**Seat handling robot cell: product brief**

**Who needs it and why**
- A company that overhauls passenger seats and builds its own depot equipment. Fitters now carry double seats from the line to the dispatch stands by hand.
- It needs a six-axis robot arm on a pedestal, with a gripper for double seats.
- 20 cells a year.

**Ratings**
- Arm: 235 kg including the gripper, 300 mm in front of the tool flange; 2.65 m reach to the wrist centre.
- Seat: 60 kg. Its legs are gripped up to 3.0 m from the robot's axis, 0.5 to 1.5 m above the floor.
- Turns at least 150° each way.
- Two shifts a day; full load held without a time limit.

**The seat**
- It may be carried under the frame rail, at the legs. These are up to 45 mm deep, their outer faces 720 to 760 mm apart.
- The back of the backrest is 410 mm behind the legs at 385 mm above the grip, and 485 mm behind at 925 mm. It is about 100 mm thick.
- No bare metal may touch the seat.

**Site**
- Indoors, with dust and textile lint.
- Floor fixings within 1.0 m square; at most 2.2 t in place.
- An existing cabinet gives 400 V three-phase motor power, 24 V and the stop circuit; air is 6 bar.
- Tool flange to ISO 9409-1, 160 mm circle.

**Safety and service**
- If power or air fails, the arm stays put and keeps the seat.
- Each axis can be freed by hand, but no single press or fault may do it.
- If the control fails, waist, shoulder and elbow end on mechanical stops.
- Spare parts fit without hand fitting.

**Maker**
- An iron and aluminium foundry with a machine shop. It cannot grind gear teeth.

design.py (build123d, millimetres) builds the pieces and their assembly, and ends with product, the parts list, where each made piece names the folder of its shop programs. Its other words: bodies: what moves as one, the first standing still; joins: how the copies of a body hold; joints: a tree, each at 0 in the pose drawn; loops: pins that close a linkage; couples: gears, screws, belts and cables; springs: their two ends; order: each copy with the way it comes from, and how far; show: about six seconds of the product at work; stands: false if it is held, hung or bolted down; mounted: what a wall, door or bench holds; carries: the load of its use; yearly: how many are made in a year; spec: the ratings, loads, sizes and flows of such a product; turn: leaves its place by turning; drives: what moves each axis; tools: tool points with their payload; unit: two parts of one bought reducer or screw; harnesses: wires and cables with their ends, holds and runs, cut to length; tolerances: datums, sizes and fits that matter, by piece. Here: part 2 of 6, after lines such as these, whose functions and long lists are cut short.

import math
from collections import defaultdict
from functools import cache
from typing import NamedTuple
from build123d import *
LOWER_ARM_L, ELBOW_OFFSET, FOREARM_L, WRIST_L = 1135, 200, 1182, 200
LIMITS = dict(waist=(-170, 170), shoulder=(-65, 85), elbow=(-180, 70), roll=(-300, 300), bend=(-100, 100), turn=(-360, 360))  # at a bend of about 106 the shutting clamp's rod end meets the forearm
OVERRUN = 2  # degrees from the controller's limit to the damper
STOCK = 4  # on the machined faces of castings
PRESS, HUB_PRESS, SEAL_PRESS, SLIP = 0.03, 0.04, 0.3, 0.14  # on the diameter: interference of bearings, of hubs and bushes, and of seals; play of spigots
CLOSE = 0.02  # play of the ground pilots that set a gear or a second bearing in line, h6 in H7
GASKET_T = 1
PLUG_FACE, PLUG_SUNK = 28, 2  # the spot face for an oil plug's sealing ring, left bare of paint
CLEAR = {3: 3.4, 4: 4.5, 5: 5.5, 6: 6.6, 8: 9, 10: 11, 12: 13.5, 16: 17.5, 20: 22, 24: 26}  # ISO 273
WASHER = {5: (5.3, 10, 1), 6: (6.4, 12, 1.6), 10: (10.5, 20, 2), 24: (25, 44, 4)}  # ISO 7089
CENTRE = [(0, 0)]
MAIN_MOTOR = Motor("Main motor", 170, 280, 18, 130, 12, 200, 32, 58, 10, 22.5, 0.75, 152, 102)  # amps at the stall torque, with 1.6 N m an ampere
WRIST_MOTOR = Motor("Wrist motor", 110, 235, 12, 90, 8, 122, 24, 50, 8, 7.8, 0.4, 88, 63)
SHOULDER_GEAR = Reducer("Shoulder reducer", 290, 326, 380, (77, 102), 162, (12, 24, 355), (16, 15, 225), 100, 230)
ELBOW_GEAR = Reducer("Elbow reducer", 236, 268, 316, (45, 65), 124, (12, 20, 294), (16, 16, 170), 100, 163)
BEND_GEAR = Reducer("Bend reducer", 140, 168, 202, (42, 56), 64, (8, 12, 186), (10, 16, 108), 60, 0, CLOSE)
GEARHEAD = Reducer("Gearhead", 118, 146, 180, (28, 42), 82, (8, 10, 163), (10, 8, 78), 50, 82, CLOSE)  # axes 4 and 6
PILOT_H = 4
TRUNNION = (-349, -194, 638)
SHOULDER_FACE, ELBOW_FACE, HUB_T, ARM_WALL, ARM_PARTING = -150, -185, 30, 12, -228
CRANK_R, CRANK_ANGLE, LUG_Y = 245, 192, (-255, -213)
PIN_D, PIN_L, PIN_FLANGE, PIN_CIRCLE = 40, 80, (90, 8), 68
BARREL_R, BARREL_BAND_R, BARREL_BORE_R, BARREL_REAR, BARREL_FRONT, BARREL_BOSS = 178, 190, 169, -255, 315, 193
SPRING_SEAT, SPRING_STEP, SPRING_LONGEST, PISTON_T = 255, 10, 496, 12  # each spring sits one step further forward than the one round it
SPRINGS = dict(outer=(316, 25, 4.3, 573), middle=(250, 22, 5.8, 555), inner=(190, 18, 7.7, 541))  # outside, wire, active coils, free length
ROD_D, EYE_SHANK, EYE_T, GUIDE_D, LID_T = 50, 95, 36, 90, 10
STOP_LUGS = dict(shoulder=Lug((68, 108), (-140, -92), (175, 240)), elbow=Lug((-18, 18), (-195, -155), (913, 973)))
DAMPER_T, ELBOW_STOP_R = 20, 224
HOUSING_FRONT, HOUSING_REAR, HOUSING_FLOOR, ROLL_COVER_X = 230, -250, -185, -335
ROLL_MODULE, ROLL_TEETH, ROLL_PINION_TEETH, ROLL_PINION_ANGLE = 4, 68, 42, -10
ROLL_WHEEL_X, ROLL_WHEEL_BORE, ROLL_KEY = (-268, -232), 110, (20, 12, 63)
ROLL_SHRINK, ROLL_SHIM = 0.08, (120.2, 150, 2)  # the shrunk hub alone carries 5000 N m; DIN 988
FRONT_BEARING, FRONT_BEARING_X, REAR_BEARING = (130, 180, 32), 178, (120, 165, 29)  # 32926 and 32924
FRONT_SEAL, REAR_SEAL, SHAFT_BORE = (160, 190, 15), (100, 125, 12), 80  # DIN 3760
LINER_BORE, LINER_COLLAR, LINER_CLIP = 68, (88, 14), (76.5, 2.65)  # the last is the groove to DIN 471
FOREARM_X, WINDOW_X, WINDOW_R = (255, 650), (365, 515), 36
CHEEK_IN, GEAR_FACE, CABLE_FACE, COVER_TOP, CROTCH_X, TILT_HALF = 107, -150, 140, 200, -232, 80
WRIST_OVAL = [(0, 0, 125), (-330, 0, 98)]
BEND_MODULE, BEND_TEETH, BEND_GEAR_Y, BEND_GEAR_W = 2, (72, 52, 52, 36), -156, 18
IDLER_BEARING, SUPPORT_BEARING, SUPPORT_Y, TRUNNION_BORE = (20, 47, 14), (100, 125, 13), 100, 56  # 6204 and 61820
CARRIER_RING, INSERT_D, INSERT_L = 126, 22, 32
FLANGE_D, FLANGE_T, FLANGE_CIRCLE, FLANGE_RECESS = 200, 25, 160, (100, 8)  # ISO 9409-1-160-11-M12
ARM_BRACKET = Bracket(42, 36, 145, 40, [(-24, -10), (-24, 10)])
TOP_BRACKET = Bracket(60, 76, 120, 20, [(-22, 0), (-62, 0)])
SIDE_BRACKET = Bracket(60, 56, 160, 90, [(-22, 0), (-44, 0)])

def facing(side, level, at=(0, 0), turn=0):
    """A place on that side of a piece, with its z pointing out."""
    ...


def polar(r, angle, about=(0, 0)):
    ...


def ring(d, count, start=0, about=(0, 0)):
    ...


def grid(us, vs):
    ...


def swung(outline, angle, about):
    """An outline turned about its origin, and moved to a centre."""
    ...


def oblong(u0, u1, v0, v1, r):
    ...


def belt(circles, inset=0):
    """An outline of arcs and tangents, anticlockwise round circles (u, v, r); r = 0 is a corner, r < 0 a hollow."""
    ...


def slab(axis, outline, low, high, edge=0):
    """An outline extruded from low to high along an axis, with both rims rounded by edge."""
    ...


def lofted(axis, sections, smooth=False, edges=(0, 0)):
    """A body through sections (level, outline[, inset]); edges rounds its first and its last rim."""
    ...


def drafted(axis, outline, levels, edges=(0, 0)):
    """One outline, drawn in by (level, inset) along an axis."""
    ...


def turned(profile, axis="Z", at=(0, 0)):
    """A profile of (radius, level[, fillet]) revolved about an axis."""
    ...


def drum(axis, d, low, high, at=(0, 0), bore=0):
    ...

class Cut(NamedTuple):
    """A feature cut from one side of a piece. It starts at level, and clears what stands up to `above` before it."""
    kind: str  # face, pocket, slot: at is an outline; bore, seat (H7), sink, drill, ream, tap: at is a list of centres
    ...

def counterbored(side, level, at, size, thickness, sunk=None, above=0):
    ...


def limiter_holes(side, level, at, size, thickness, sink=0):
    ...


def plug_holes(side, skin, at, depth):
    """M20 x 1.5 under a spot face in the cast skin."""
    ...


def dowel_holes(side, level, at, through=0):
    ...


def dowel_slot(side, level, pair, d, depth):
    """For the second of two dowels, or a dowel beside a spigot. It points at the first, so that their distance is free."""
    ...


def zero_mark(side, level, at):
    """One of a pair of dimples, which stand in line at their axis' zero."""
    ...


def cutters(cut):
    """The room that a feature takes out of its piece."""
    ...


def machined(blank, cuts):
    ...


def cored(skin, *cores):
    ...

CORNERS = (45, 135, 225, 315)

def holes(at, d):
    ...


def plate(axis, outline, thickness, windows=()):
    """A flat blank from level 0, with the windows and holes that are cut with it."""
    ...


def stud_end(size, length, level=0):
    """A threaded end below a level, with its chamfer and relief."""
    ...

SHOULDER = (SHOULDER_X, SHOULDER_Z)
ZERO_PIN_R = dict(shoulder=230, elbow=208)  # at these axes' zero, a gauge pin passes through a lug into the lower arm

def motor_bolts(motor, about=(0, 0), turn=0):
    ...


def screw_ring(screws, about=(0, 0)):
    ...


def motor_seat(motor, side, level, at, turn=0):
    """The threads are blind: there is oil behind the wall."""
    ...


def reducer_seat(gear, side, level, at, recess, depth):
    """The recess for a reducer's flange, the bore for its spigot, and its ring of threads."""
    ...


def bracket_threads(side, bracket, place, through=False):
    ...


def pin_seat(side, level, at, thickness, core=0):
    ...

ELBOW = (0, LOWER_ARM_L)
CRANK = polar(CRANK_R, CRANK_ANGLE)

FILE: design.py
ARM_SIDE = [(0, 0, 188), (-95, 330, 300), (-400, 640, 600), (*ELBOW, 146), (-1598, 660, -1500)]
ARM_CROWN = [(-392, 42), (-332, 13), (-272, 2), (-212, 0), (-152, 6)]
ARM_FRONT = [(-156, -300, 0), (-178, 955, 0), (-196, 985, 0), (-196, 1400, 0), (-268, 1400, 0), (-190, 890, 200), (-270, 300, 120), (-232, -300, 0)]
SHOULDER_FLOOR, ELBOW_FLOOR = (face - HUB_T - 2 for face in (SHOULDER_FACE, ELBOW_FACE))
ARM_ROOM_FRONT = [(SHOULDER_FLOOR, 50, 0), (SHOULDER_FLOOR, 150, 0), (-178, 170, 0), (-190, 940, 0), (ELBOW_FLOOR, 995, 0), (ELBOW_FLOOR, 1090, 0),
                  (-333, 1090, 0), (-190, 890, 188), (-270, 300, 108), (-314, 50, 0)]
ARM_WINDOWS = [(55, 465), (55, 670)]
ARM_BOSSES = grid((-20,), (420, 640, 860))
GUARD_AT, GUARD_X = (-232, 700), 204
ARM_PIPS, ARM_SCOOP = grid((-25, 45), (305, 350)), oblong(147, 220, 985, 1040, 12)
ARM_GUSSET, ARM_STUDS, RATING_PAD = [(-175, 230, 0), (-96, 230, 0), (-96, 244, 0), (-175, 330, 0)], grid((-25,), (420, 510, 600, 690)), oblong(-5, 125, 760, 885, 6)
ARM_POST, ARM_BRACKET_ON = (32, 75), facing("-Y", ELBOW_FLOOR, (16, LOWER_ARM_L - 22), 90)


def damper_screw(lug):
    return [(sum(lug.y) / 2, sum(lug.z) / 2)]


def damper_seats(lug):
    (back, front), (root, top), (low, high) = lug
    return [*(Cut("pocket", "+Y", root, oblong(*x, low - 14, high + 14, 11), above=top - root) for x in ((back - 24, back), (front, front + 24))),
            Cut("tap", "+X", front, damper_screw(lug), 6, 12), Cut("tap", "-X", back, damper_screw(lug), 6, 12)]


ARM_CUTS = [
    Cut("bore", "+Y", SHOULDER_FACE, CENTRE, 316, 0, STOCK), Cut("bore", "+Y", ELBOW_FACE, [ELBOW], 244, 0, STOCK),
    Cut("seat", "+Y", SHOULDER_FACE, CENTRE, SHOULDER_GEAR.pilot, PILOT_H + 1),
    Cut("drill", "+Y", SHOULDER_FACE, screw_ring(SHOULDER_GEAR.carrier_screws), CLEAR[16], HUB_T + 3, through=True),
    Cut("seat", "+Y", ELBOW_FACE, [ELBOW], ELBOW_GEAR.pilot, PILOT_H + 1),
    Cut("drill", "+Y", ELBOW_FACE, screw_ring(ELBOW_GEAR.carrier_screws, ELBOW), CLEAR[16], HUB_T + 3, through=True),
    Cut("bore", "+Y", LUG_Y[1], [CRANK], 108, 0, STOCK),
    *(cut for lug in STOP_LUGS.values() for cut in damper_seats(lug)),
    dowel_holes("+Y", -165, [(0, ZERO_PIN_R["shoulder"])], 15), dowel_holes("+Y", STOP_LUGS["elbow"].y[1], [(0, LOWER_ARM_L - ZERO_PIN_R["elbow"])]),
    Cut("sink", "-Y", SHOULDER_FLOOR, screw_ring(SHOULDER_GEAR.carrier_screws), 28, 2, 1),
    Cut("sink", "-Y", ELBOW_FLOOR, screw_ring(ELBOW_GEAR.carrier_screws, ELBOW), 28, 2, 1),
    *pin_seat("-Y", LUG_Y[0], CRANK, LUG_Y[1] - LUG_Y[0]),
    Cut("tap", "-Y", -395, ARM_BOSSES, 10, 19, through=True),
    Cut("tap", "-Y", SHOULDER_FLOOR, [ARM_POST], 6, 14), bracket_threads("-Y", ARM_BRACKET, ARM_BRACKET_ON),
    Cut("tap", "+X", GUARD_X, [GUARD_AT], 8, 20, through=True)]


@cache
def lower_arm_skin():
    with BuildPart() as part:
        add(lofted("Y", [(y, ARM_SIDE, inset) for y, inset in ARM_CROWN], smooth=True))
        add(slab("X", ARM_FRONT, -400, 400), mode=Mode.INTERSECT)
        flanks = {e for f in part.faces() if f.geom_type == GeomType.BSPLINE for e in f.edges()}
        fillet([e for f in part.faces() if f.normal_at().Y < -0.9 for e in f.edges() if e in flanks], 12)
        add(drafted("Y", ARM_SIDE, [(ARM_PARTING - 6, 4), (ARM_PARTING, -2), (ARM_PARTING + 6, 4)]))  # the ridge along the parting
        add(drafted("Y", ARM_SCOOP, [(-400, -6), (-286, 0)], edges=(0, 5)), mode=Mode.SUBTRACT)
        add(turned([(0, -196), (ELBOW_STOP_R + 4, -196), (ELBOW_STOP_R + 10, -160), (0, -160)], "Y", ELBOW), mode=Mode.SUBTRACT)  # the elbow's stop blocks sweep here
        add([drafted("Y", oblong(x[0] - 2, x[1] + 2, *z, 6), [(root, -2), (y[1], 0)]) for (x, y, z), root in zip(STOP_LUGS.values(), (-170, -200))])
        add(drafted("Y", oblong(44, 132, 172, 243, 10), [(-172, -6), (STOP_LUGS["shoulder"].y[0] - 2, 0)]))
        add(slab("X", ARM_GUSSET, 76, 100))
        add([turned([(0, -178), (11, -178), (8, -163, 2), (0, -163)], "Y", at) for at in ARM_STUDS])
        add(drafted("Y", RATING_PAD, [(-180, 0), (-173, 1)]))
        add([turned([(0, -393), (6, -393, 2), (9, -386), (0, -386)], "Y", at) for at in ARM_PIPS])
        add(turned([(0, -182), (156, -182), (152, SHOULDER_FACE + STOCK), (0, SHOULDER_FACE + STOCK)], "Y"))
        add(turned([(0, -210), (121, -210), (118, ELBOW_FACE + STOCK), (0, ELBOW_FACE + STOCK)], "Y", ELBOW))
        add(drafted("Y", [(*CRANK, 52), (-120, -100, 20), (-140, 70, 20)], [(LUG_Y[0] - 2, 1), (ARM_PARTING, 0), (LUG_Y[1] - 9, 1)], edges=(4, 0)))
        add(turned([(0, -226), (50, -226), (48, LUG_Y[1] + 3), (0, LUG_Y[1] + 3)], "Y", CRANK))
        add([turned([(0, -395), (12, -395, 2), (16, -384), (0, -384)], "Y", at) for at in ARM_BOSSES])
        add(slab("X", oblong(GUARD_AT[0] - 30, GUARD_AT[0] + 30, GUARD_AT[1] - 30, GUARD_AT[1] + 30, 8), 190, GUARD_X))
    return part.part


@cache
def lower_arm_core():
    with BuildPart() as part:
        add(lofted("Y", [(y, ARM_SIDE, inset + ARM_WALL) for y, inset in ARM_CROWN], smooth=True))
        add(slab("X", ARM_ROOM_FRONT, -400, 400), mode=Mode.INTERSECT)
        add(turned([(0, -208), (ELBOW_STOP_R + 12, -208), (ELBOW_STOP_R + 36, -184), (0, -184)], "Y", ELBOW), mode=Mode.SUBTRACT)
        add(drafted("Y", ARM_SCOOP, [(-400, -6 - ARM_WALL), (-274, -ARM_WALL)]), mode=Mode.SUBTRACT)
        add(lower_arm_prints())
    return part.part


def lower_arm_prints():
    """The two hub recesses and the two windows, by which the core is held."""
    return [turned([(0, -440), (136, -440), (143, ARM_PARTING), (141, SHOULDER_FLOOR, 8), (0, SHOULDER_FLOOR)], "Y"),
            turned([(0, -440), (104, -440), (111, ELBOW_FLOOR, 8), (0, ELBOW_FLOOR)], "Y", ELBOW),
            *(drafted("Y", [(x, z - 14, 33), (x, z + 14, 33)], [(-200, 0), (-130, 2)]) for x, z in ARM_WINDOWS)]


def make_lower_arm():
    return machined(cored(lower_arm_skin(), lower_arm_core()), ARM_CUTS)


ARM_GUARD, ARM_GUARD_T = oblong(-28, 28, -28, 28, 9), 15
ARM_GUARD_CUTS = limiter_holes("+Z", ARM_GUARD_T, CENTRE, 8, ARM_GUARD_T)
DAMPER_CUTS = limiter_holes("+Z", DAMPER_T, CENTRE, 6, DAMPER_T, WASHER[6][1] + 1)


def make_arm_guard():
    return machined(plate("Z", ARM_GUARD, ARM_GUARD_T), ARM_GUARD_CUTS)


def damper_outline(axis):
    _, wide, long = ((high - low) / 2 for low, high in STOP_LUGS[axis])
    return oblong(1 - wide, wide - 1, -long, long, 4)


def make_shoulder_damper():
    return machined(plate("Z", damper_outline("shoulder"), DAMPER_T), DAMPER_CUTS)


def make_elbow_damper():
    return machined(plate("Z", damper_outline("elbow"), DAMPER_T), DAMPER_CUTS)


# ================================================================ balancer (z along the rod, from the trunnions)
BALANCER_SHORTEST = math.dist(SHOULDER, TRUNNION[::2]) - CRANK_R
ROD_L = round(BALANCER_SHORTEST - EYE_SHANK - SPRING_SEAT + SPRING_LONGEST)
LID_SCREWS, GUIDE_SCREWS = ring(2 * BARREL_R, 10), ring(116, 4, 45)
BUSH, BARREL_MOUTH_R = (PIN_D, 50, 25), 166
LIFTING_BOSSES, LIFTING_BOSS_R = grid((0,), (-104, 120)), 204
BARREL_CUTS = [
    Cut("face", "-Z", BARREL_REAR, [(0, 0, 196)], above=STOCK, cored=320),
    Cut("tap", "-Z", BARREL_REAR, LID_SCREWS, 10, 20),
    Cut("face", "+Z", BARREL_FRONT, [(0, 0, 90)], above=STOCK),
    Cut("seat", "+Z", BARREL_FRONT, CENTRE, GUIDE_D, BARREL_FRONT - SPRING_SEAT - SPRING_STEP + 1, cored=GUIDE_D - 2 * STOCK),
    Cut("tap", "+Z", BARREL_FRONT, GUIDE_SCREWS, 10, 20),
    Cut("tap", "-X", -LIFTING_BOSS_R, LIFTING_BOSSES, 12, 18),
    *[cut for side, y in (("+Y", BARREL_BOSS), ("-Y", -BARREL_BOSS)) for cut in
      (Cut("face", side, y, [(0, 0, 56)], above=STOCK), Cut("seat", side, y, CENTRE, BUSH[1], BUSH[2]))]]


@cache
def barrel_skin():
    with BuildPart() as part:
        add(turned([(0, BARREL_REAR - STOCK), (192, BARREL_REAR - STOCK), (192, -220, 6), (BARREL_R, -208, 8), (BARREL_R, -100, 20), (BARREL_BAND_R, -70, 20),
                    (BARREL_BAND_R, 70, 20), (BARREL_R, 100, 20), (BARREL_R, 282, 26), (128, 286, 4), (124, 300, 6), (84, 302, 4), (80, BARREL_FRONT + STOCK), (0, BARREL_FRONT + STOCK)]))
        add([turned([(0, s * 170), (54, s * 170), (50, s * (BARREL_BOSS + 3)), (0, s * (BARREL_BOSS + 3))], "Y") for s in (1, -1)])
        add([turned([(0, -LIFTING_BOSS_R), (14, -LIFTING_BOSS_R, 5), (32, -172), (0, -172)], "X", at) for at in LIFTING_BOSSES])
    return part.part


def barrel_core():
    """Its front end is three stepped cups, each of which centres one spring by its outside."""
    neck, boss = GUIDE_D / 2 - STOCK, SPRING_SEAT + SPRING_STEP
    cups = [corner for k, (outside, *_) in enumerate(SPRINGS.values())
            for corner in ((outside / 2 + 3, SPRING_SEAT + (k - 1) * SPRING_STEP), (outside / 2 + 1, SPRING_SEAT + k * SPRING_STEP))]
    room = turned([(0, -330), (BARREL_MOUTH_R, -330), (BARREL_MOUTH_R, -222), (BARREL_BORE_R, -210), (BARREL_BORE_R, -100), (178, -68), (178, 68), (BARREL_BORE_R, 100),
                   (BARREL_BORE_R, 228), *cups, (70, boss + SPRING_STEP), (64, boss), (neck, boss), (neck, 380), (0, 380)])
    return cored(room, [turned([(0, s * 160), (30, s * 160), (38, s * 185), (0, s * 185)], "Y") for s in (1, -1)])


def make_balancer_barrel():
    return machined(cored(barrel_skin(), barrel_core()), BARREL_CUTS)


# Two M12 jacking screws in these threads push the piston in and hold the springs, while the eye is screwed on and pinned, or unpinned. Plugs take their place in service.
JACK_THREADS = ring(270, 2, 90)
BALANCER_LID_CUTS = [Cut("tap", "-Z", 0, JACK_THREADS, 12, LID_T, through=True)]


def balancer_lid_blank():
    return plate("Z", [(0, 0, 192)], LID_T, holes(LID_SCREWS + CENTRE, CLEAR[10]))  # the middle hole vents the barrel


def make_balancer_lid():
    return machined(balancer_lid_blank(), BALANCER_LID_CUTS)


PISTON_R, PISTON_HUB, PISTON_SCREW_Z = SPRINGS["outer"][0] / 2, len(SPRINGS) * SPRING_STEP, 8
PISTON_STEPS = [corner for k, (outside, wire, *_) in enumerate(SPRINGS.values()) for r in [outside / 2 - wire - 1]  # each centres one spring by its bore, 8 clear of the next
                for corner in ((r, k * SPRING_STEP), (r, (k + 1) * SPRING_STEP - 2), (r - 2, (k + 1) * SPRING_STEP))]
PISTON = [(112, -PISTON_T), (PISTON_R - 2, -PISTON_T), (PISTON_R, 2 - PISTON_T), (PISTON_R, 0), *PISTON_STEPS, (11, PISTON_HUB), (11, PISTON_SCREW_Z), (56, PISTON_SCREW_Z)]
BALANCER_ROD = [(0, PISTON_HUB), (24, PISTON_HUB), (24.97, PISTON_HUB + 1), (24.97, ROD_L - 1), (24, ROD_L), *((r, -z) for r, z in stud_end(24, 36, -ROD_L)[::-1])]
BALANCER_ROD_CUTS = [Cut("tap", "-Z", PISTON_HUB, CENTRE, 20, 36)]
WIPER, GUIDE_NOSE, GUIDE_FLANGE_R, GUIDE_FLANGE_T = (ROD_D, 60, 7), 22, 70, 14
GREASE_GROOVE = (ROD_D + 2, GUIDE_FLANGE_T / 2 - 1.75, GUIDE_FLANGE_T / 2 + 1.75)
ROD_GUIDE = [(ROD_D / 2, -100), (43, -100), ((GUIDE_D - SLIP) / 2, -97), ((GUIDE_D - SLIP) / 2, 0), (GUIDE_FLANGE_R, 0), (GUIDE_FLANGE_R, GUIDE_FLANGE_T - 1),
             (GUIDE_FLANGE_R - 1, GUIDE_FLANGE_T), (38, GUIDE_FLANGE_T), (36, GUIDE_NOSE), (WIPER[1] / 2 + 0.5, GUIDE_NOSE), (WIPER[1] / 2, GUIDE_NOSE - 0.5),
             (WIPER[1] / 2, GUIDE_NOSE - WIPER[2]), (ROD_D / 2, GUIDE_NOSE - WIPER[2])]
ROD_GUIDE_CUTS = [Cut("drill", "+Z", GUIDE_FLANGE_T, GUIDE_SCREWS, CLEAR[10], GUIDE_FLANGE_T, through=True),
                  Cut("drill", "-X", -GUIDE_FLANGE_R, [(0, GUIDE_FLANGE_T / 2)], 5, GUIDE_FLANGE_R - ROD_D / 2 + 1, through=True),
                  Cut("tap", "-X", -GUIDE_FLANGE_R, [(0, GUIDE_FLANGE_T / 2)], 6, 8)]
EYE_BEARING, EYE_R, EYE_NIPPLE_R = (PIN_D, 62, 22), 48, 41
ROD_EYE = [(0, 0, EYE_R), (-22, 4 - EYE_SHANK, 4), (22, 4 - EYE_SHANK, 4)]
ROD_EYE_CUTS = [Cut("seat", "+Y", EYE_T, CENTRE, EYE_BEARING[1] - PRESS, (EYE_T + EYE_BEARING[2]) / 2), Cut("bore", "+Y", 8, CENTRE, 56, 9)]
ROD_EYE_RECESS = [Cut("sink", "+Z", EYE_R, [(0, EYE_T / 2)], 15, EYE_R - EYE_NIPPLE_R)]  # the nipple feeds the groove in the bearing's outer ring
ROD_EYE_THREADS = [Cut("tap", "-Z", -EYE_SHANK, [(0, EYE_T / 2)], 24, 42), Cut("tap", "+Z", EYE_NIPPLE_R, [(0, EYE_T / 2)], 6, 11, through=True)]


def make_balancer_piston():
    return turned(PISTON)


def make_balancer_rod():
    return machined(turned(BALANCER_ROD), BALANCER_ROD_CUTS)


def make_rod_guide():
    return machined(cored(turned(ROD_GUIDE), drum("Z", *GREASE_GROOVE)), ROD_GUIDE_CUTS)


def make_rod_eye():
    return machined(plate("Y", ROD_EYE, EYE_T), ROD_EYE_CUTS + ROD_EYE_RECESS + ROD_EYE_THREADS)


def coils(which):
    outside, wire, *_ = SPRINGS[which]
    return drum("Z", outside, 0, SPRING_FITTED, bore=outside - 2 * wire)


def make_outer_spring():
    return coils("outer")


def make_middle_spring():  # wound left-handed, so that its coils cannot mesh with its neighbours'
    return coils("middle")


def make_inner_spring():
    return coils("inner")


PIVOT_PIN = [(0, -PIN_L), (19, -PIN_L), (19.98, 2 - PIN_L), (19.98, 0), (PIN_FLANGE[0] / 2, 0), (PIN_FLANGE[0] / 2, PIN_FLANGE[1], 2), (0, PIN_FLANGE[1])]
PIVOT_PIN_CUTS = [Cut("tap", "-Z", -PIN_L, CENTRE, 16, 26), Cut("drill", "+Z", PIN_FLANGE[1], ring(PIN_CIRCLE, 4, 45), CLEAR[8], PIN_FLANGE[1], through=True)]


def make_pivot_pin():
    return machined(turned(PIVOT_PIN), PIVOT_PIN_CUTS)


# ================================================================ arm housing
HUB = (0, -ELBOW_OFFSET)
ROLL_PINION_AT = polar(ROLL_MODULE * (ROLL_TEETH + ROLL_PINION_TEETH) / 2, ROLL_PINION_ANGLE)
PEAR = [(0, 0, 165), (*ROLL_PINION_AT, 118)]
HOUSING_SECTION = [(-38, -28, 80), (38, -28, 80), (26, 34, 92), (-26, 34, 92)]
ELBOW_SEAT = ELBOW_FACE + ELBOW_GEAR.flange_at[1]
ELBOW_MOTOR_Y = ELBOW_FACE + ELBOW_GEAR.motor_at
ELBOW_PLUGS = [polar(108, a, HUB) for a in (0, 270)]
ROLL_PLUGS, GEAR_CASE_FRONT = [(160, 30), (170, -80)], HOUSING_FLOOR + 32
HOUSING_TOP, LOBE_CLIP, LOBE_CLIP_Z, REAR_POST = 134, (-218, ROLL_PINION_AT[0]), -158, (105, -40)
TOP_BRACKET_ON, SIDE_BRACKET_ON = facing("+Z", HOUSING_TOP, (145, -42), -90), facing("+Y", 118, (128, 3), 180)


def along(outline, inset, count):
    """Evenly spaced places just inside an outline."""
    rim = belt(outline, inset).outer_wire()
    start = rim.param_at_point(Vector(outline[0][:2]) + (Vector(outline[0][:2]) - Vector(outline[1][:2])).normalized() * (outline[0][2] - inset))
    return [(round(p.X, 1), round(p.Y, 1)) for p in (rim @ ((start + (k + 0.5) / count) % 1) for k in range(count))]


ROLL_COVER_SCREWS, ROLL_COVER_DOWELS = along(PEAR, 11, 14), along(PEAR, 11, 7)[:4:3]
ELBOW_STOP_X = STOP_LUGS["elbow"].x[1] + DAMPER_T
ELBOW_STOPS = [swung(oblong(*sorted((s * ELBOW_STOP_X, s * (ELBOW_STOP_X + 55))), -240, -110, 4), limit + s * OVERRUN, HUB) for s, limit in zip((-1, 1), LIMITS["elbow"])]
GEAR_CASE_PLUGS = [polar(165, ROLL_PINION_ANGLE + a) for a in (35, -35)]  # level and drain
HOUSING_CUTS = [
    Cut("face", "-X", HOUSING_REAR, [(u, v, r + 3) for u, v, r in PEAR], above=STOCK),
    *reducer_seat(GEARHEAD, "-X", HOUSING_FLOOR, ROLL_PINION_AT, STOCK, 34),
    Cut("bore", "-X", HOUSING_FLOOR, CENTRE, 190, 0, STOCK, cored=150),
    Cut("seat", "-X", HOUSING_FLOOR, CENTRE, REAR_BEARING[1] - PRESS, REAR_BEARING[2], cored=150),
    Cut("tap", "-X", HOUSING_REAR, ROLL_COVER_SCREWS, 8, 20),
    Cut("ream", "-X", HOUSING_REAR, ROLL_COVER_DOWELS, 8, 12),  # they centre the cover's seal on the shaft
    Cut("face", "+X", HOUSING_FRONT, [(0, 0, 122)], above=STOCK, cored=166),
    Cut("seat", "+X", HOUSING_FRONT, CENTRE, FRONT_SEAL[1], FRONT_SEAL[2] + 1, cored=166),
    Cut("seat", "+X", HOUSING_FRONT - FRONT_SEAL[2] - 1, CENTRE, FRONT_BEARING[1] - PRESS, HOUSING_FRONT - FRONT_SEAL[2] - 1 - FRONT_BEARING_X, cored=166),
    *reducer_seat(ELBOW_GEAR, "-Y", ELBOW_SEAT, HUB, 18, 61),
    *motor_seat(MAIN_MOTOR, "+Y", ELBOW_MOTOR_Y, HUB),
    *plug_holes("+Y", -38, ELBOW_PLUGS, 18),
    bracket_threads("+Y", SIDE_BRACKET, SIDE_BRACKET_ON), bracket_threads("+Z", TOP_BRACKET, TOP_BRACKET_ON),
    Cut("tap", "-Z", LOBE_CLIP_Z, [LOBE_CLIP], 6, 12),
    dowel_holes("+Y", -86, [polar(ZERO_PIN_R["elbow"], -90, HUB)], 47), zero_mark("+Z", 113.5, (HOUSING_FRONT - 5, 0)),
    *plug_holes("+X", GEAR_CASE_FRONT, GEAR_CASE_PLUGS, 33)]


@cache
def housing_skin():
    with BuildPart() as part:
        add(drafted("X", HOUSING_SECTION, [(-165, 0), (198, 0)], edges=(0, 14)))
        add(turned([(0, 188), (122, 188), (122, 214, 6), (114, 218), (113, HOUSING_FRONT + STOCK), (0, HOUSING_FRONT + STOCK)], "X"))
        add(turned([(0, -165), (150, -165), (146, -148), (100, -90), (0, -90)], "X"))
        add(drafted("X", PEAR, [(HOUSING_REAR - STOCK, 0), (GEAR_CASE_FRONT, 3)], edges=(0, 14)))
        add(drafted("Z", oblong(-140, 182, -42, 42, 14), [(110, -4), (HOUSING_TOP, 0)], edges=(0, 5)))
        add(turned([(0, -136), (168, -136, 4), (166, -80, 12), (148, -68, 8), (146, -38, 14), (0, -38)], "Y", HUB))
        add(slab("Y", [(*HUB, 160), (128, -50, 32), (-128, -50, 32)], -114, -78, 8))
        add(slab("Y", oblong(-87, 87, -ELBOW_OFFSET - 87, -ELBOW_OFFSET + 87, 22), -50, ELBOW_MOTOR_Y + STOCK))
        add(slab("Z", oblong(LOBE_CLIP[0] - 12, LOBE_CLIP[0] + 12, 176, 230, 8), LOBE_CLIP_Z, LOBE_CLIP_Z + 16))
        add(slab("Y", swung([(146, -34, 10), (ZERO_PIN_R["elbow"], 0, 16), (146, 34, 10)], -90, HUB), -133, -86, 6))
        sweep = turned([(120, -80), (120, -134), (162, -134), (162, -192), (ELBOW_STOP_R, -192, 5), (ELBOW_STOP_R, -100, 20), (190, -80)], "Y", HUB)
        add([slab("Y", block, -200, -70) & sweep for block in ELBOW_STOPS])
    return part.part

@cache
def housing_cores():
    bore, pilot = ELBOW_GEAR.body / 2 - STOCK, MAIN_MOTOR.pilot / 2 - STOCK
    with BuildPart() as tunnel:
        add(drafted("X", HOUSING_SECTION, [(-140, 13), (125, 13)], edges=(10, 10)))
        add(turned([(0, -141), (122, -141, 4), (88, -98), (0, -98)], "X"))
        add(drum("Y", 296, -150, -44, HUB), mode=Mode.SUBTRACT)
        add(drum("Y", 328, -150, -76, HUB), mode=Mode.SUBTRACT)
        add(turned([(0, -210), (75, -210), (75, -130), (70, -120), (70, 105), (92, 118), (92, 164, 5), (83, 164), (83, 280), (0, 280)], "X"))
        add(drafted("X", PEAR, [(HOUSING_REAR - 50, 21), (HOUSING_FLOOR - 3, 22)], edges=(0, 3)))
        add(drum("X", GEARHEAD.body - 2 * STOCK, HOUSING_FLOOR - 25, HOUSING_FLOOR + 50, ROLL_PINION_AT))
    return tunnel.part, turned([(0, -180), (bore, -180), (bore, -56, 2), (pilot, -56), (pilot, 10), (0, 10)], "Y", HUB)


def make_arm_housing():
    return machined(cored(housing_skin(), *housing_cores()), HOUSING_CUTS)


ROLL_COVER_FACE, ROLL_COVER_SEAT = HOUSING_REAR - GASKET_T, HOUSING_REAR - 34
ROLL_COVER_CUTS = [
    Cut("face", "+X", ROLL_COVER_FACE, [(u, v, r + 3) for u, v, r in PEAR], above=STOCK),
    Cut("ream", "+X", ROLL_COVER_FACE, ROLL_COVER_DOWELS[:1], 8, 12), dowel_slot("+X", ROLL_COVER_FACE, ROLL_COVER_DOWELS, 8, 12),
    Cut("face", "-X", ROLL_COVER_X - 6, [(0, 0, 82)], above=STOCK),
    Cut("seat", "-X", ROLL_COVER_X - 6, CENTRE, REAR_SEAL[1], REAR_SEAL[2] + 1, cored=108),
    Cut("sink", "-X", ROLL_COVER_SEAT - 2, ROLL_COVER_SCREWS, 24, 2, 50),
    Cut("drill", "-X", ROLL_COVER_SEAT, ROLL_COVER_SCREWS, CLEAR[8], ROLL_COVER_FACE - ROLL_COVER_SEAT, through=True),
    Cut("tap", "-X", ROLL_COVER_X, [REAR_POST], 6, 12),
    *plug_holes("-X", ROLL_COVER_X, ROLL_PLUGS, 14)]


@cache
def roll_cover_skin():
    with BuildPart() as part:
        add(drafted("X", PEAR, [(ROLL_COVER_X, 26), (HOUSING_REAR - 38, 2), (ROLL_COVER_FACE + STOCK, 0)], edges=(16, 0)))
        add(turned([(0, ROLL_COVER_X - 9), (76, ROLL_COVER_X - 9), (80, ROLL_COVER_X + 2), (0, ROLL_COVER_X + 2)], "X"))
    return part.part


@cache
def roll_cover_core():
    with BuildPart() as part:
        add(drafted("X", PEAR, [(ROLL_COVER_X + 15, 40), (HOUSING_REAR - 30, 28), (HOUSING_REAR - 23, 20.5), (HOUSING_REAR + 10, 19.5)], edges=(8, 0)))  # 4.5 clear of the wheel's teeth
        add(turned([(0, -360), (54, -360), (56, -300), (0, -300)], "X"))
        add(turned([(0, ROLL_COVER_X + 5), (13, ROLL_COVER_X + 5), (11, ROLL_COVER_X + 24), (0, ROLL_COVER_X + 24)], "X", REAR_POST), mode=Mode.SUBTRACT)
    return part.part


def make_roll_cover():
    return machined(cored(roll_cover_skin(), roll_cover_core()), ROLL_COVER_CUTS)


def gasket(axis, outline, width, at):
    outside, inside = ([(u, v, r - inset) for u, v, r in outline] for inset in (1, width))
    return plate(axis, outside, GASKET_T, [inside, *holes(at, CLEAR[8])])


def make_roll_gasket():
    return gasket("X", PEAR, 21, ROLL_COVER_SCREWS + ROLL_COVER_DOWELS)


# ================================================================ forearm
SHAFT_SCREWS, WRIST_SCREWS, WRIST_DOWELS = ring(188, 12, 15), ring(152, 4, 45), ring(152, 2, 90)
NUT_THREAD, NUT_L = 105, 18  # the sizes of KM21
ROLL_SEAT_R, ROLL_HUB_X = (ROLL_WHEEL_BORE + ROLL_SHRINK) / 2, HOUSING_FLOOR - ROLL_SHIM[2]  # the nut clamps the hub to a shoulder; the shim is chosen for the bearings' preload
SHAFT_REAR, SHAFT_FLANGE, BEARING_SHOULDER = ROLL_COVER_X - 9, HOUSING_FRONT + 3, FRONT_BEARING_X + FRONT_BEARING[2]
TUBE_SHAFT = [(SHAFT_BORE / 2, SHAFT_REAR), (48, SHAFT_REAR), (REAR_SEAL[0] / 2, SHAFT_REAR + 3), (REAR_SEAL[0] / 2, -292),
              (NUT_THREAD / 2, -289), (NUT_THREAD / 2, -267), (51, -267), (51, -261),
              (54, -261), (ROLL_SEAT_R, -260), (ROLL_SEAT_R, ROLL_HUB_X),
              (59.5, ROLL_HUB_X), (REAR_BEARING[0] / 2, ROLL_HUB_X + 0.5), (REAR_BEARING[0] / 2, FRONT_BEARING_X - 8),
              ((FRONT_BEARING[0] + PRESS) / 2, FRONT_BEARING_X - 1), ((FRONT_BEARING[0] + PRESS) / 2, BEARING_SHOULDER), (73, BEARING_SHOULDER), (73, BEARING_SHOULDER + 2),
              (78, BEARING_SHOULDER + 2), (FRONT_SEAL[0] / 2, BEARING_SHOULDER + 5), (FRONT_SEAL[0] / 2, SHAFT_FLANGE), (106, SHAFT_FLANGE), (107, SHAFT_FLANGE + 1),
              (107, FOREARM_X[0]), (70 - SLIP / 2, FOREARM_X[0]), (70 - SLIP / 2, FOREARM_X[0] + 3), (69, FOREARM_X[0] + PILOT_H), (SHAFT_BORE / 2, FOREARM_X[0] + PILOT_H)]
ROLL_KEY_Z, ROLL_KEY_TURN = -222, 90
ROLL_KEY_OUTLINE = [(0, ROLL_KEY_Z + s * (ROLL_KEY[2] - ROLL_KEY[0]) / 2, ROLL_KEY[0] / 2) for s in (-1, 1)]
TUBE_SHAFT_CUTS = [Cut("pocket", "+X", ROLL_WHEEL_BORE / 2, ROLL_KEY_OUTLINE, depth=7.5), *counterbored("-Z", SHAFT_FLANGE, SHAFT_SCREWS, 10, 22, 11)]


def make_tube_shaft():
    return machined(turned(TUBE_SHAFT), TUBE_SHAFT_CUTS)


# A nylon liner with rounded mouths keeps the harness off the turning steel. Its collar and a circlip hold it
LINER_R, LINER_REAR, LINER_FRONT = SHAFT_BORE / 2 - 0.2, SHAFT_REAR - LINER_COLLAR[1], FOREARM_X[0] + PILOT_H + 12
SHAFT_LINER = [(LINER_BORE / 2, LINER_REAR, 8), (LINER_COLLAR[0] / 2, LINER_REAR), (LINER_COLLAR[0] / 2, SHAFT_REAR), (LINER_R, SHAFT_REAR),
               (LINER_R, LINER_FRONT - 2), (LINER_R - 1, LINER_FRONT), (LINER_BORE / 2, LINER_FRONT, 4)]
LINER_GROOVE = (LINER_CLIP[0], FOREARM_X[0] + PILOT_H, FOREARM_X[0] + PILOT_H + LINER_CLIP[1])


def make_shaft_liner():
    return cored(turned(SHAFT_LINER), drum("Z", SHAFT_BORE, *LINER_GROOVE[1:], bore=LINER_GROOVE[0]))


FOREARM_CLIP, FOREARM_PAD_Y = (396, -23.5), -13  # the clip's eye lies on the axis, and its screw faces the open window
WINDOW, WINDOW_COVER_Y, WINDOW_COVER_T = [(WINDOW_X[0] + WINDOW_R, 0, WINDOW_R), (WINDOW_X[1] - WINDOW_R, 0, WINDOW_R)], -76, 12
WINDOW_SEAT_Y, WINDOW_LEDGE, WINDOW_SCREWS = WINDOW_COVER_Y + WINDOW_COVER_T, 6, grid((WINDOW_X[0] + 14, WINDOW_X[1] - 14), (0,))  # the cover lies in a milled rebate
WINDOW_COVER = [(u, v, r - 0.3) for u, v, r in WINDOW]
WINDOW_COVER_CUTS = limiter_holes("-Y", 0, WINDOW_SCREWS, 6, WINDOW_COVER_T)
WRIST_SCREW_SEAT = FOREARM_X[1] - 24
SCALLOP_CUTS = [Cut("pocket", side, level, oblong(WRIST_SCREW_SEAT - 24, WRIST_SCREW_SEAT, -20, 20, 7.5), above=34)  # flat seats for the wrist's screws, with the piece turned by 45 degrees
                for side, level in (("+Z", 61), ("+Y", 61), ("-Z", -61), ("-Y", -61))]
FOREARM_CUTS = [
    Cut("face", "-X", FOREARM_X[0], [(0, 0, 112)], above=STOCK),
    Cut("seat", "-X", FOREARM_X[0], CENTRE, 140, PILOT_H + 2, cored=128),
    Cut("tap", "-X", FOREARM_X[0], SHAFT_SCREWS, 10, 17),
    Cut("face", "+X", FOREARM_X[1], [(0, 0, 98)], above=STOCK),
    Cut("drill", "+X", FOREARM_X[1], WRIST_SCREWS, CLEAR[16], 25, through=True),
    Cut("ream", "+X", FOREARM_X[1], WRIST_DOWELS, 12, 16),
    zero_mark("+Z", 107, (FOREARM_X[0] + 6, 0)), zero_mark("+Z", 93.5, (FOREARM_X[1] - 8, 0)),
    Cut("pocket", "-Y", WINDOW_SEAT_Y, WINDOW, above=17), Cut("tap", "-Y", WINDOW_SEAT_Y, WINDOW_SCREWS, 6, 12, through=True),
    Cut("tap", "+Y", FOREARM_PAD_Y, [FOREARM_CLIP], 6, 12)]


@cache
def forearm_skin():
    return turned([(0, FOREARM_X[0] - STOCK), (107, FOREARM_X[0] - STOCK), (107, 286, 20), (80, 335, 60), (78, 526, 6), (85, 536, 6), (92, 575, 30), (94, FOREARM_X[1] + STOCK), (0, FOREARM_X[1] + STOCK)], "X")


def forearm_cores():
    with BuildPart() as bore:
        add(turned([(0, 200), (64, 200), (64, 330), (66, 340), (66, 500), (48, 540), (48, 700), (0, 700)], "X"))
        add([slab("Y", WINDOW, 0, 120), slab("Y", [(u, v, r - WINDOW_LEDGE) for u, v, r in WINDOW], -120, 0)])
        add([slab("Y", oblong(x - 24, x + 24, -12, 12, 10), WINDOW_SEAT_Y - STOCK, WINDOW_SEAT_Y + 12) for x in WINDOW_X], mode=Mode.SUBTRACT)  # lugs for the cover's screws
        add(slab("X", oblong(FOREARM_PAD_Y - 22, FOREARM_PAD_Y, -75, FOREARM_CLIP[1] + 12, 4), FOREARM_CLIP[0] - 9, FOREARM_CLIP[0] + 9), mode=Mode.SUBTRACT)
    scallop = slab("X", [(76, 0, 15), (115, 0, 19)], 550, WRIST_SCREW_SEAT - 3, 2)
    return bore.part, *(Rot(a, 0, 0) * scallop for a in CORNERS)


def make_forearm():
    return cored(machined(cored(forearm_skin(), *forearm_cores()), FOREARM_CUTS), [Rot(-45, 0, 0) * cutters(cut)[0] for cut in SCALLOP_CUTS])


def make_window_cover():
    return machined(plate("Y", WINDOW_COVER, WINDOW_COVER_T), WINDOW_COVER_CUTS)


def toothed(blank, module, teeth, low, high):
    """Cuts 20 degree involute teeth, the first on +x, into a turned blank."""
    pitch_r, pressure = module * teeth / 2, math.radians(20)
    base_r, root_r, tip_r = pitch_r * math.cos(pressure), pitch_r - 1.25 * module, pitch_r + 1.1 * module

    def flank(r, side):
        roll = math.acos(min(base_r / r, 1))
        half_gap = (math.pi * module / 2 + BACKLASH * module) / (2 * pitch_r) - math.tan(pressure) + pressure + math.tan(roll) - roll
        return polar(r, side * math.degrees(half_gap))

    start_r = max(base_r, root_r)
    with BuildPart() as part:
        add(blank)
        with BuildSketch(mode=Mode.PRIVATE) as gap:
            with BuildLine():
                for side in (1, -1):
                    Spline([flank(start_r + (tip_r - start_r) * k / 5, side) for k in range(6)])
                    if start_r > root_r:
                        Line(flank(root_r, side), flank(start_r, side))
                for r in (root_r, tip_r):
                    Line(flank(r, 1), flank(r, -1))
            make_face()
        with BuildSketch(Plane.XY.offset(low)):
            with PolarLocations(0, teeth, 180 / teeth):
                add(gap.sketch)
        extrude(amount=high - low, mode=Mode.SUBTRACT)
    return part.part


def keywayed(blank, width, reach):
    return cored(blank, slab("Z", oblong(0, reach, -width / 2, width / 2, 0), -400, 400))


BACKLASH = 0.04  # of the module
ROLL_TIP, ROLL_PINION_TIP, ROLL_PINION_Z = ROLL_MODULE * (ROLL_TEETH / 2 + 1), ROLL_MODULE * (ROLL_PINION_TEETH / 2 + 1), (3, 23, 43)
ROLL_WHEEL = [(ROLL_WHEEL_BORE / 2, ROLL_WHEEL_X[0]), (ROLL_TIP, ROLL_WHEEL_X[0]), (ROLL_TIP, ROLL_WHEEL_X[1]), (72, ROLL_WHEEL_X[1], 4), (68, ROLL_HUB_X),
              (ROLL_WHEEL_BORE / 2 + 1, ROLL_HUB_X), (ROLL_WHEEL_BORE / 2, ROLL_HUB_X - 1)]
# Four threads take a puller's plate, which bears on the shaft's end and draws the wheel with 95 kN. The shim is chosen beforehand, with a slip-fit sleeve in the wheel's place.
ROLL_WHEEL_CUTS = [Cut("tap", "-Z", ROLL_WHEEL_X[0], ring(180, 4, 45), 12, ROLL_WHEEL_X[1] - ROLL_WHEEL_X[0], through=True)]
# The pinion is split. At the tightest place of the travel its mate is turned on the spigot until the two bear on opposite flanks of the wheel, and then the screws are tightened.
# The bores are ground true to the hardened teeth, within 0.02 each, in place of grinding the flanks
# With the pilot's 0.01 that moves the mean play by 0.036 each way, so it never closes: 0.4 to 2.2 minutes of arc at the forearm.
ROLL_PLAY, MATE_BORE, MATE_SUNK = 0.05, 50, 11
MATE_TURN = math.degrees((2 * BACKLASH * ROLL_MODULE - ROLL_PLAY) / (ROLL_MODULE * ROLL_PINION_TEETH / 2))
ROLL_PINION = [(GEARHEAD.pilot / 2 + 1, 0), (56, 0), (56, ROLL_PINION_Z[0]), (ROLL_PINION_TIP, ROLL_PINION_Z[0]), (ROLL_PINION_TIP, ROLL_PINION_Z[1]),
               (MATE_BORE / 2 - 0.01, ROLL_PINION_Z[1]), (MATE_BORE / 2 - 0.01, ROLL_PINION_Z[1] + 9), (MATE_BORE / 2 - 1, ROLL_PINION_Z[1] + 10), (16, ROLL_PINION_Z[1] + 10),
               (16, PILOT_H + 1), (GEARHEAD.pilot / 2, PILOT_H + 1), (GEARHEAD.pilot / 2, 1)]
PINION_MATE = [(MATE_BORE / 2 + 1, ROLL_PINION_Z[1]), (ROLL_PINION_TIP, ROLL_PINION_Z[1]), (ROLL_PINION_TIP, ROLL_PINION_Z[2]), (MATE_BORE / 2, ROLL_PINION_Z[2]), (MATE_BORE / 2, ROLL_PINION_Z[1] + 1)]
ROLL_PINION_CUTS = [Cut("drill", "+Z", ROLL_PINION_Z[1], screw_ring(GEARHEAD.carrier_screws), CLEAR[10], ROLL_PINION_Z[1], through=True)]
PINION_MATE_CUTS = counterbored("+Z", ROLL_PINION_Z[2], screw_ring(GEARHEAD.carrier_screws), 10, ROLL_PINION_Z[2] - ROLL_PINION_Z[1], MATE_SUNK)
KEYWAYS = dict(roll=(ROLL_KEY[0], 59.9), bend=(WRIST_MOTOR.key, 15.3))  # DIN 6885: width, reach from the axis


def bend_blank(teeth, bore):
    tip = BEND_MODULE * (teeth / 2 + 1)
    return [(bore / 2 + 0.6, 0), (tip, 0), (tip, BEND_GEAR_W), (bore / 2, BEND_GEAR_W), (bore / 2, 0.6)]


BEND_BORE, IDLER_BORE = WRIST_MOTOR.shaft - HUB_PRESS, IDLER_BEARING[1] - PRESS / 2  # the pinion is keyed, and shrunk on warm; the idler's bore is N7
# The wheel slides over the key of the reducer's input, whose bearings so take no force. It is bedded in retaining compound, and a circlip keeps it on.
BEND_WHEEL_BORE, WHEEL_GROOVE = WRIST_MOTOR.shaft + CLOSE, (22.9, BEND_GEAR_W + 0.1, BEND_GEAR_W + 1.4)  # DIN 471: diameter, from, to
BEND_WHEEL, BEND_PINION = bend_blank(BEND_TEETH[0], BEND_WHEEL_BORE), bend_blank(BEND_TEETH[3], BEND_BORE)
BEND_IDLER = [(IDLER_BORE / 2 + 0.6, -4), (32, -4), (32, 0), *bend_blank(BEND_TEETH[1], IDLER_BORE)[1:3],
              (20.5, BEND_GEAR_W), (20.5, 2 + IDLER_BEARING[2]), (IDLER_BORE / 2, 2 + IDLER_BEARING[2]), (IDLER_BORE / 2, -3.4)]
IDLER_FOOT_R, IDLER_SEAT_R = 10.025, 9.995
IDLER_PIN = [(0, -24), (9.3, -24), (IDLER_FOOT_R, -22), (IDLER_FOOT_R, 0), (13, 0), (13, 8), (IDLER_SEAT_R, 8), (IDLER_SEAT_R, 25), (9.3, 26), (0, 26)]
IDLER_GROOVE, PIN_GROOVE = (49.5, 0.15, 2), (19, 22, 23.3)  # DIN 472 and DIN 471: diameter, from, to


def make_roll_wheel():
    return machined(keywayed(toothed(turned(ROLL_WHEEL), ROLL_MODULE, ROLL_TEETH, *ROLL_WHEEL_X), *KEYWAYS["roll"]), ROLL_WHEEL_CUTS)


def make_roll_pinion():
    return machined(toothed(turned(ROLL_PINION), ROLL_MODULE, ROLL_PINION_TEETH, *ROLL_PINION_Z[:2]), ROLL_PINION_CUTS)


def make_pinion_mate():
    return machined(toothed(turned(PINION_MATE), ROLL_MODULE, ROLL_PINION_TEETH, *ROLL_PINION_Z[1:]), PINION_MATE_CUTS)


def make_bend_wheel():
    return keywayed(toothed(turned(BEND_WHEEL), BEND_MODULE, BEND_TEETH[0], 0, BEND_GEAR_W), *KEYWAYS["bend"])


def make_bend_idler():
    return toothed(cored(turned(BEND_IDLER), drum("Z", *IDLER_GROOVE)), BEND_MODULE, BEND_TEETH[1], 0, BEND_GEAR_W)


def make_bend_pinion():
    return keywayed(toothed(turned(BEND_PINION), BEND_MODULE, BEND_TEETH[3], 0, BEND_GEAR_W), *KEYWAYS["bend"])


def make_idler_pin():
    return cored(turned(IDLER_PIN), drum("Z", 26, *PIN_GROOVE[1:], bore=PIN_GROOVE[0]))


# ================================================================ wrist
NECK_X = FOREARM_X[1] - FOREARM_L
BEND_SHAFTS = [(-sum(BEND_MODULE * (a + b) / 2 for a, b in zip(BEND_TEETH[:k], BEND_TEETH[1:])), 0) for k in range(4)]
FORK_BODY = [(NECK_X - STOCK, oblong(-98, 98, -98, 98, 96)), (-508, oblong(-102, 102, -99, 99, 95)), (-474, oblong(-114, 112, -99, 99, 86)),
             (-434, oblong(-130, 124, -98, 98, 70)), (-390, oblong(-141, 132, -97, 97, 52)), (-335, oblong(-144, 135, -96, 96, 36)),
             (-280, oblong(-144, 135, -99, 99, 28)), (-220, oblong(-144, 135, -104, 104, 26)), (-165, oblong(-144, 135, -109, 109, 26))]
FORK_ROOM = [(-580, oblong(-54, 54, -54, 54, 52)), (-492, oblong(-57, 57, -57, 57, 55)), (-476, oblong(-98, 96, -85, 85, 75)),
             (-434, oblong(-116, 110, -86, 86, 60)), (-385, oblong(-122, 120, -85, 85, 38)), (CROTCH_X - 14, oblong(-122, 120, -86, 86, 20))]
GEAR_COVER_SCREWS, CABLE_COVER_SCREWS = along(WRIST_OVAL, 12, 24), [along(WRIST_OVAL, 12, 18)[k] for k in (1, 4, 5, 6, 7, 10, 11, 12, 13, 16)]
TRUNNION_SCREWS = ring(78, 6)
BEND_MOTOR_Y, BEND_SEAT = GEAR_FACE + 24, -TILT_HALF - BEND_GEAR.flange_at[0]
FORK_CLIP = (-190, 45)
SUPPORT_BOSS_Y, SUPPORT_PLAY = TILT_HALF + 8, 0.04  # G7: the outer ring floats, and the reducer alone locates the axis
FORK_CUTS = [
    Cut("face", "-Y", GEAR_FACE, [(u, v, r + 3) for u, v, r in WRIST_OVAL], above=STOCK),
    *reducer_seat(BEND_GEAR, "-Y", BEND_SEAT, (0, 0), BEND_SEAT - GEAR_FACE, 38),
    Cut("seat", "-Y", SUPPORT_BOSS_Y, CENTRE, SUPPORT_BEARING[1] + SUPPORT_PLAY, SUPPORT_Y + SUPPORT_BEARING[2] - SUPPORT_BOSS_Y + 1, cored=116),  # in line with the reducer's seat, in one set-up
    Cut("ream", "-Y", GEAR_FACE, BEND_SHAFTS[1:3], 20, 26),
    Cut("tap", "-Y", GEAR_FACE, GEAR_COVER_SCREWS, 8, 20),
    Cut("seat", "-Y", GEAR_FACE, BEND_SHAFTS[3:], WRIST_MOTOR.pilot, 29, cored=WRIST_MOTOR.pilot - 2 * STOCK),
    Cut("face", "+Y", CABLE_FACE, [(u, v, r + 3) for u, v, r in WRIST_OVAL], above=STOCK),
    Cut("pocket", "+Y", BEND_MOTOR_Y, oblong(BEND_SHAFTS[3][0] - 57, BEND_SHAFTS[3][0] + 57, -57, 57, 18), above=STOCK + 1),
    Cut("tap", "+Y", BEND_MOTOR_Y, motor_bolts(WRIST_MOTOR, BEND_SHAFTS[3]), WRIST_MOTOR.bolt, 15),
    Cut("bore", "+Y", SUPPORT_Y + SUPPORT_BEARING[2], CENTRE, 150, 0, 27, cored=116),
    Cut("tap", "+Y", CABLE_FACE, CABLE_COVER_SCREWS + [FORK_CLIP], 6, 16),
    Cut("face", "-X", NECK_X, [(0, 0, 104)], above=STOCK),
    Cut("tap", "-X", NECK_X, WRIST_SCREWS, INSERT_D, INSERT_L + 1, pitch=1.5),
    zero_mark("+X", 124, (CHEEK_IN + 10, 0)), zero_mark("+Z", 98.5, (NECK_X + 8, 0)),
    Cut("ream", "-X", NECK_X, WRIST_DOWELS[:1], 12, 16), dowel_slot("-X", NECK_X, WRIST_DOWELS, 12, 16)]


@cache
def fork_skin():
    with BuildPart() as part:
        add(lofted("X", FORK_BODY, smooth=True))
        add(slab("Z", oblong(CROTCH_X, 0, -CHEEK_IN - 2, CHEEK_IN + 2, 34), -150, 150), mode=Mode.SUBTRACT)
        add(drafted("Y", WRIST_OVAL, [(GEAR_FACE - STOCK, 0), (-CHEEK_IN, 1)], edges=(0, 6)))
        add(drafted("Y", WRIST_OVAL, [(CHEEK_IN, 1), (CABLE_FACE + STOCK, 0)], edges=(6, 0)))
        add(turned([(0, -110), (114, -110), (106, -TILT_HALF - 5, 4), (0, -TILT_HALF - 5)], "Y"))
        add(turned([(0, SUPPORT_BOSS_Y), (80, SUPPORT_BOSS_Y, 4), (90, 110), (0, 110)], "Y"))
    return part.part


@cache
def fork_cores():
    with BuildPart() as room:
        add(lofted("X", FORK_ROOM))
        add(slab("Y", [(-345, -6, 62), (-268, -48, 20), (-268, 48, 20), (-345, 6, 62)], 60, 190))
        add(slab("Y", oblong(-386, -250, -67, 67, 24), 62, 188))
        add(drum("Y", WRIST_MOTOR.pilot - 2 * STOCK, -200, -100, BEND_SHAFTS[3]))
    return room.part, turned([(0, -200), (BEND_GEAR.body / 2 - STOCK, -200), (BEND_GEAR.body / 2 - STOCK, 0), (58, 0), (58, 190), (0, 190)], "Y")


def make_wrist_fork():
    return machined(cored(fork_skin(), *fork_cores()), FORK_CUTS)


BEND_PLUGS, GEAR_COVER_FACE = [(-178, 42), (-330, 0)], GEAR_FACE - GASKET_T
GEAR_COVER_CUTS = [
    Cut("face", "+Y", GEAR_COVER_FACE, [(u, v, r + 3) for u, v, r in WRIST_OVAL], above=STOCK),
    Cut("sink", "-Y", GEAR_FACE - 15, GEAR_COVER_SCREWS, 18, 1, 36),
    Cut("drill", "-Y", GEAR_FACE - 14, GEAR_COVER_SCREWS, CLEAR[8], 14, through=True),
    Cut("drill", "-Y", 3 - COVER_TOP, ring(44, 4, 45, BEND_SHAFTS[1]), 5, 2),
    Cut("sink", "-Y", -COVER_TOP, BEND_PLUGS, PLUG_FACE, 5, 1),
    Cut("tap", "-Y", 5 - COVER_TOP, BEND_PLUGS, 20, 15, through=True, pitch=1.5)]


@cache
def gear_cover_skin():
    with BuildPart() as part:
        add(drafted("Y", WRIST_OVAL, [(-COVER_TOP, 40), (GEAR_FACE - 16, 1), (GEAR_COVER_FACE + STOCK, 0)], edges=(14, 0)))
        for at, r, depth in zip(BEND_SHAFTS, (66, 46, 40), (10, 3, 3)):
            add(turned([(0, -COVER_TOP - 1), (r + 1, -COVER_TOP - 1), (r - depth / 2, depth - COVER_TOP, 2), (0, depth - COVER_TOP)], "Y", at), mode=Mode.SUBTRACT)
    return part.part


def gear_cover_core():
    return drafted("Y", WRIST_OVAL, [(19 - COVER_TOP, 42), (GEAR_FACE + 10, 24)], edges=(6, 0))


def make_gear_cover():
    return machined(cored(gear_cover_skin(), gear_cover_core()), GEAR_COVER_CUTS)


def make_gear_gasket():
    return gasket("Y", WRIST_OVAL, 22, GEAR_COVER_SCREWS)


COVER_CLIP = (-170, 20)
CABLE_COVER_CUTS = [
    Cut("face", "-Y", CABLE_FACE, [(u, v, r + 3) for u, v, r in WRIST_OVAL], above=STOCK),
    Cut("sink", "+Y", CABLE_FACE + 19, CABLE_COVER_SCREWS, 18, 1, 42),
    Cut("drill", "+Y", CABLE_FACE + 18, CABLE_COVER_SCREWS, CLEAR[6], 18, through=True),
    Cut("tap", "+Y", COVER_TOP, [COVER_CLIP], 6, 8, through=True)]


def cable_cover_skin():
    return drafted("Y", WRIST_OVAL, [(CABLE_FACE - STOCK, 0), (COVER_TOP, 14)], edges=(0, 30))


def cable_cover_core():
    with BuildPart() as room:
        add(drafted("Y", WRIST_OVAL, [(CABLE_FACE - 10, 6), (COVER_TOP - 7, 20)], edges=(0, 24)))
        add([turned([(0, 120), (11, 120), (14, 200), (0, 200)], "Y", at) for at in CABLE_COVER_SCREWS], mode=Mode.SUBTRACT)
    return room.part


def make_cable_cover():
    return machined(cored(cable_cover_skin(), cable_cover_core()), CABLE_COVER_CUTS)


TILT_FRONT = WRIST_L - FLANGE_T - GEARHEAD.flange_at[1]
TRUNNION_FLOAT = 0.4  # the support bearing centres the trunnion; only then, with the axis at zero, are its screws tightened, which hold 22 kN by friction
TILT_CUTS = [
    Cut("face", "-Y", -TILT_HALF, [(0, 0, 76)], above=STOCK),
    Cut("seat", "-Y", -TILT_HALF, CENTRE, BEND_GEAR.pilot, PILOT_H + 1),
    Cut("tap", "-Y", -TILT_HALF, screw_ring(BEND_GEAR.carrier_screws), 10, 36, through=True),
    Cut("face", "+Y", TILT_HALF, [(0, 0, 76)], above=STOCK),
    Cut("seat", "+Y", TILT_HALF, CENTRE, SUPPORT_BEARING[0] + TRUNNION_FLOAT, 3),
    Cut("bore", "+Y", TILT_HALF - 3, CENTRE, TRUNNION_BORE, 18),
    Cut("tap", "+Y", TILT_HALF - 3, TRUNNION_SCREWS, 8, 18, through=True),
    zero_mark("+Y", 79, (TILT_FRONT - 7, 0)),
    Cut("face", "+X", TILT_FRONT, [(0, 0, 108)], above=STOCK),
    Cut("seat", "+X", TILT_FRONT, CENTRE, GEARHEAD.body, 43, cored=118),
    Cut("tap", "+X", TILT_FRONT, screw_ring(GEARHEAD.case_screws), 8, 20)]


@cache
def tilt_skin():
    with BuildPart() as part:
        add(lofted("X", [(-88, oblong(-74, 74, -74, 74, 34)), (0, oblong(-78, 78, -82, 82, 42)), (90, oblong(-79, 79, -95, 95, 62)), (TILT_FRONT + STOCK, oblong(-79, 79, -95, 95, 62))], edges=(6, 0)))
        add(drum("Y", 144, -TILT_HALF - 3, TILT_HALF + 3))
    return part.part


def tilt_core():
    return slab("X", oblong(-60, 60, -60, 60, 24), -130, 180)
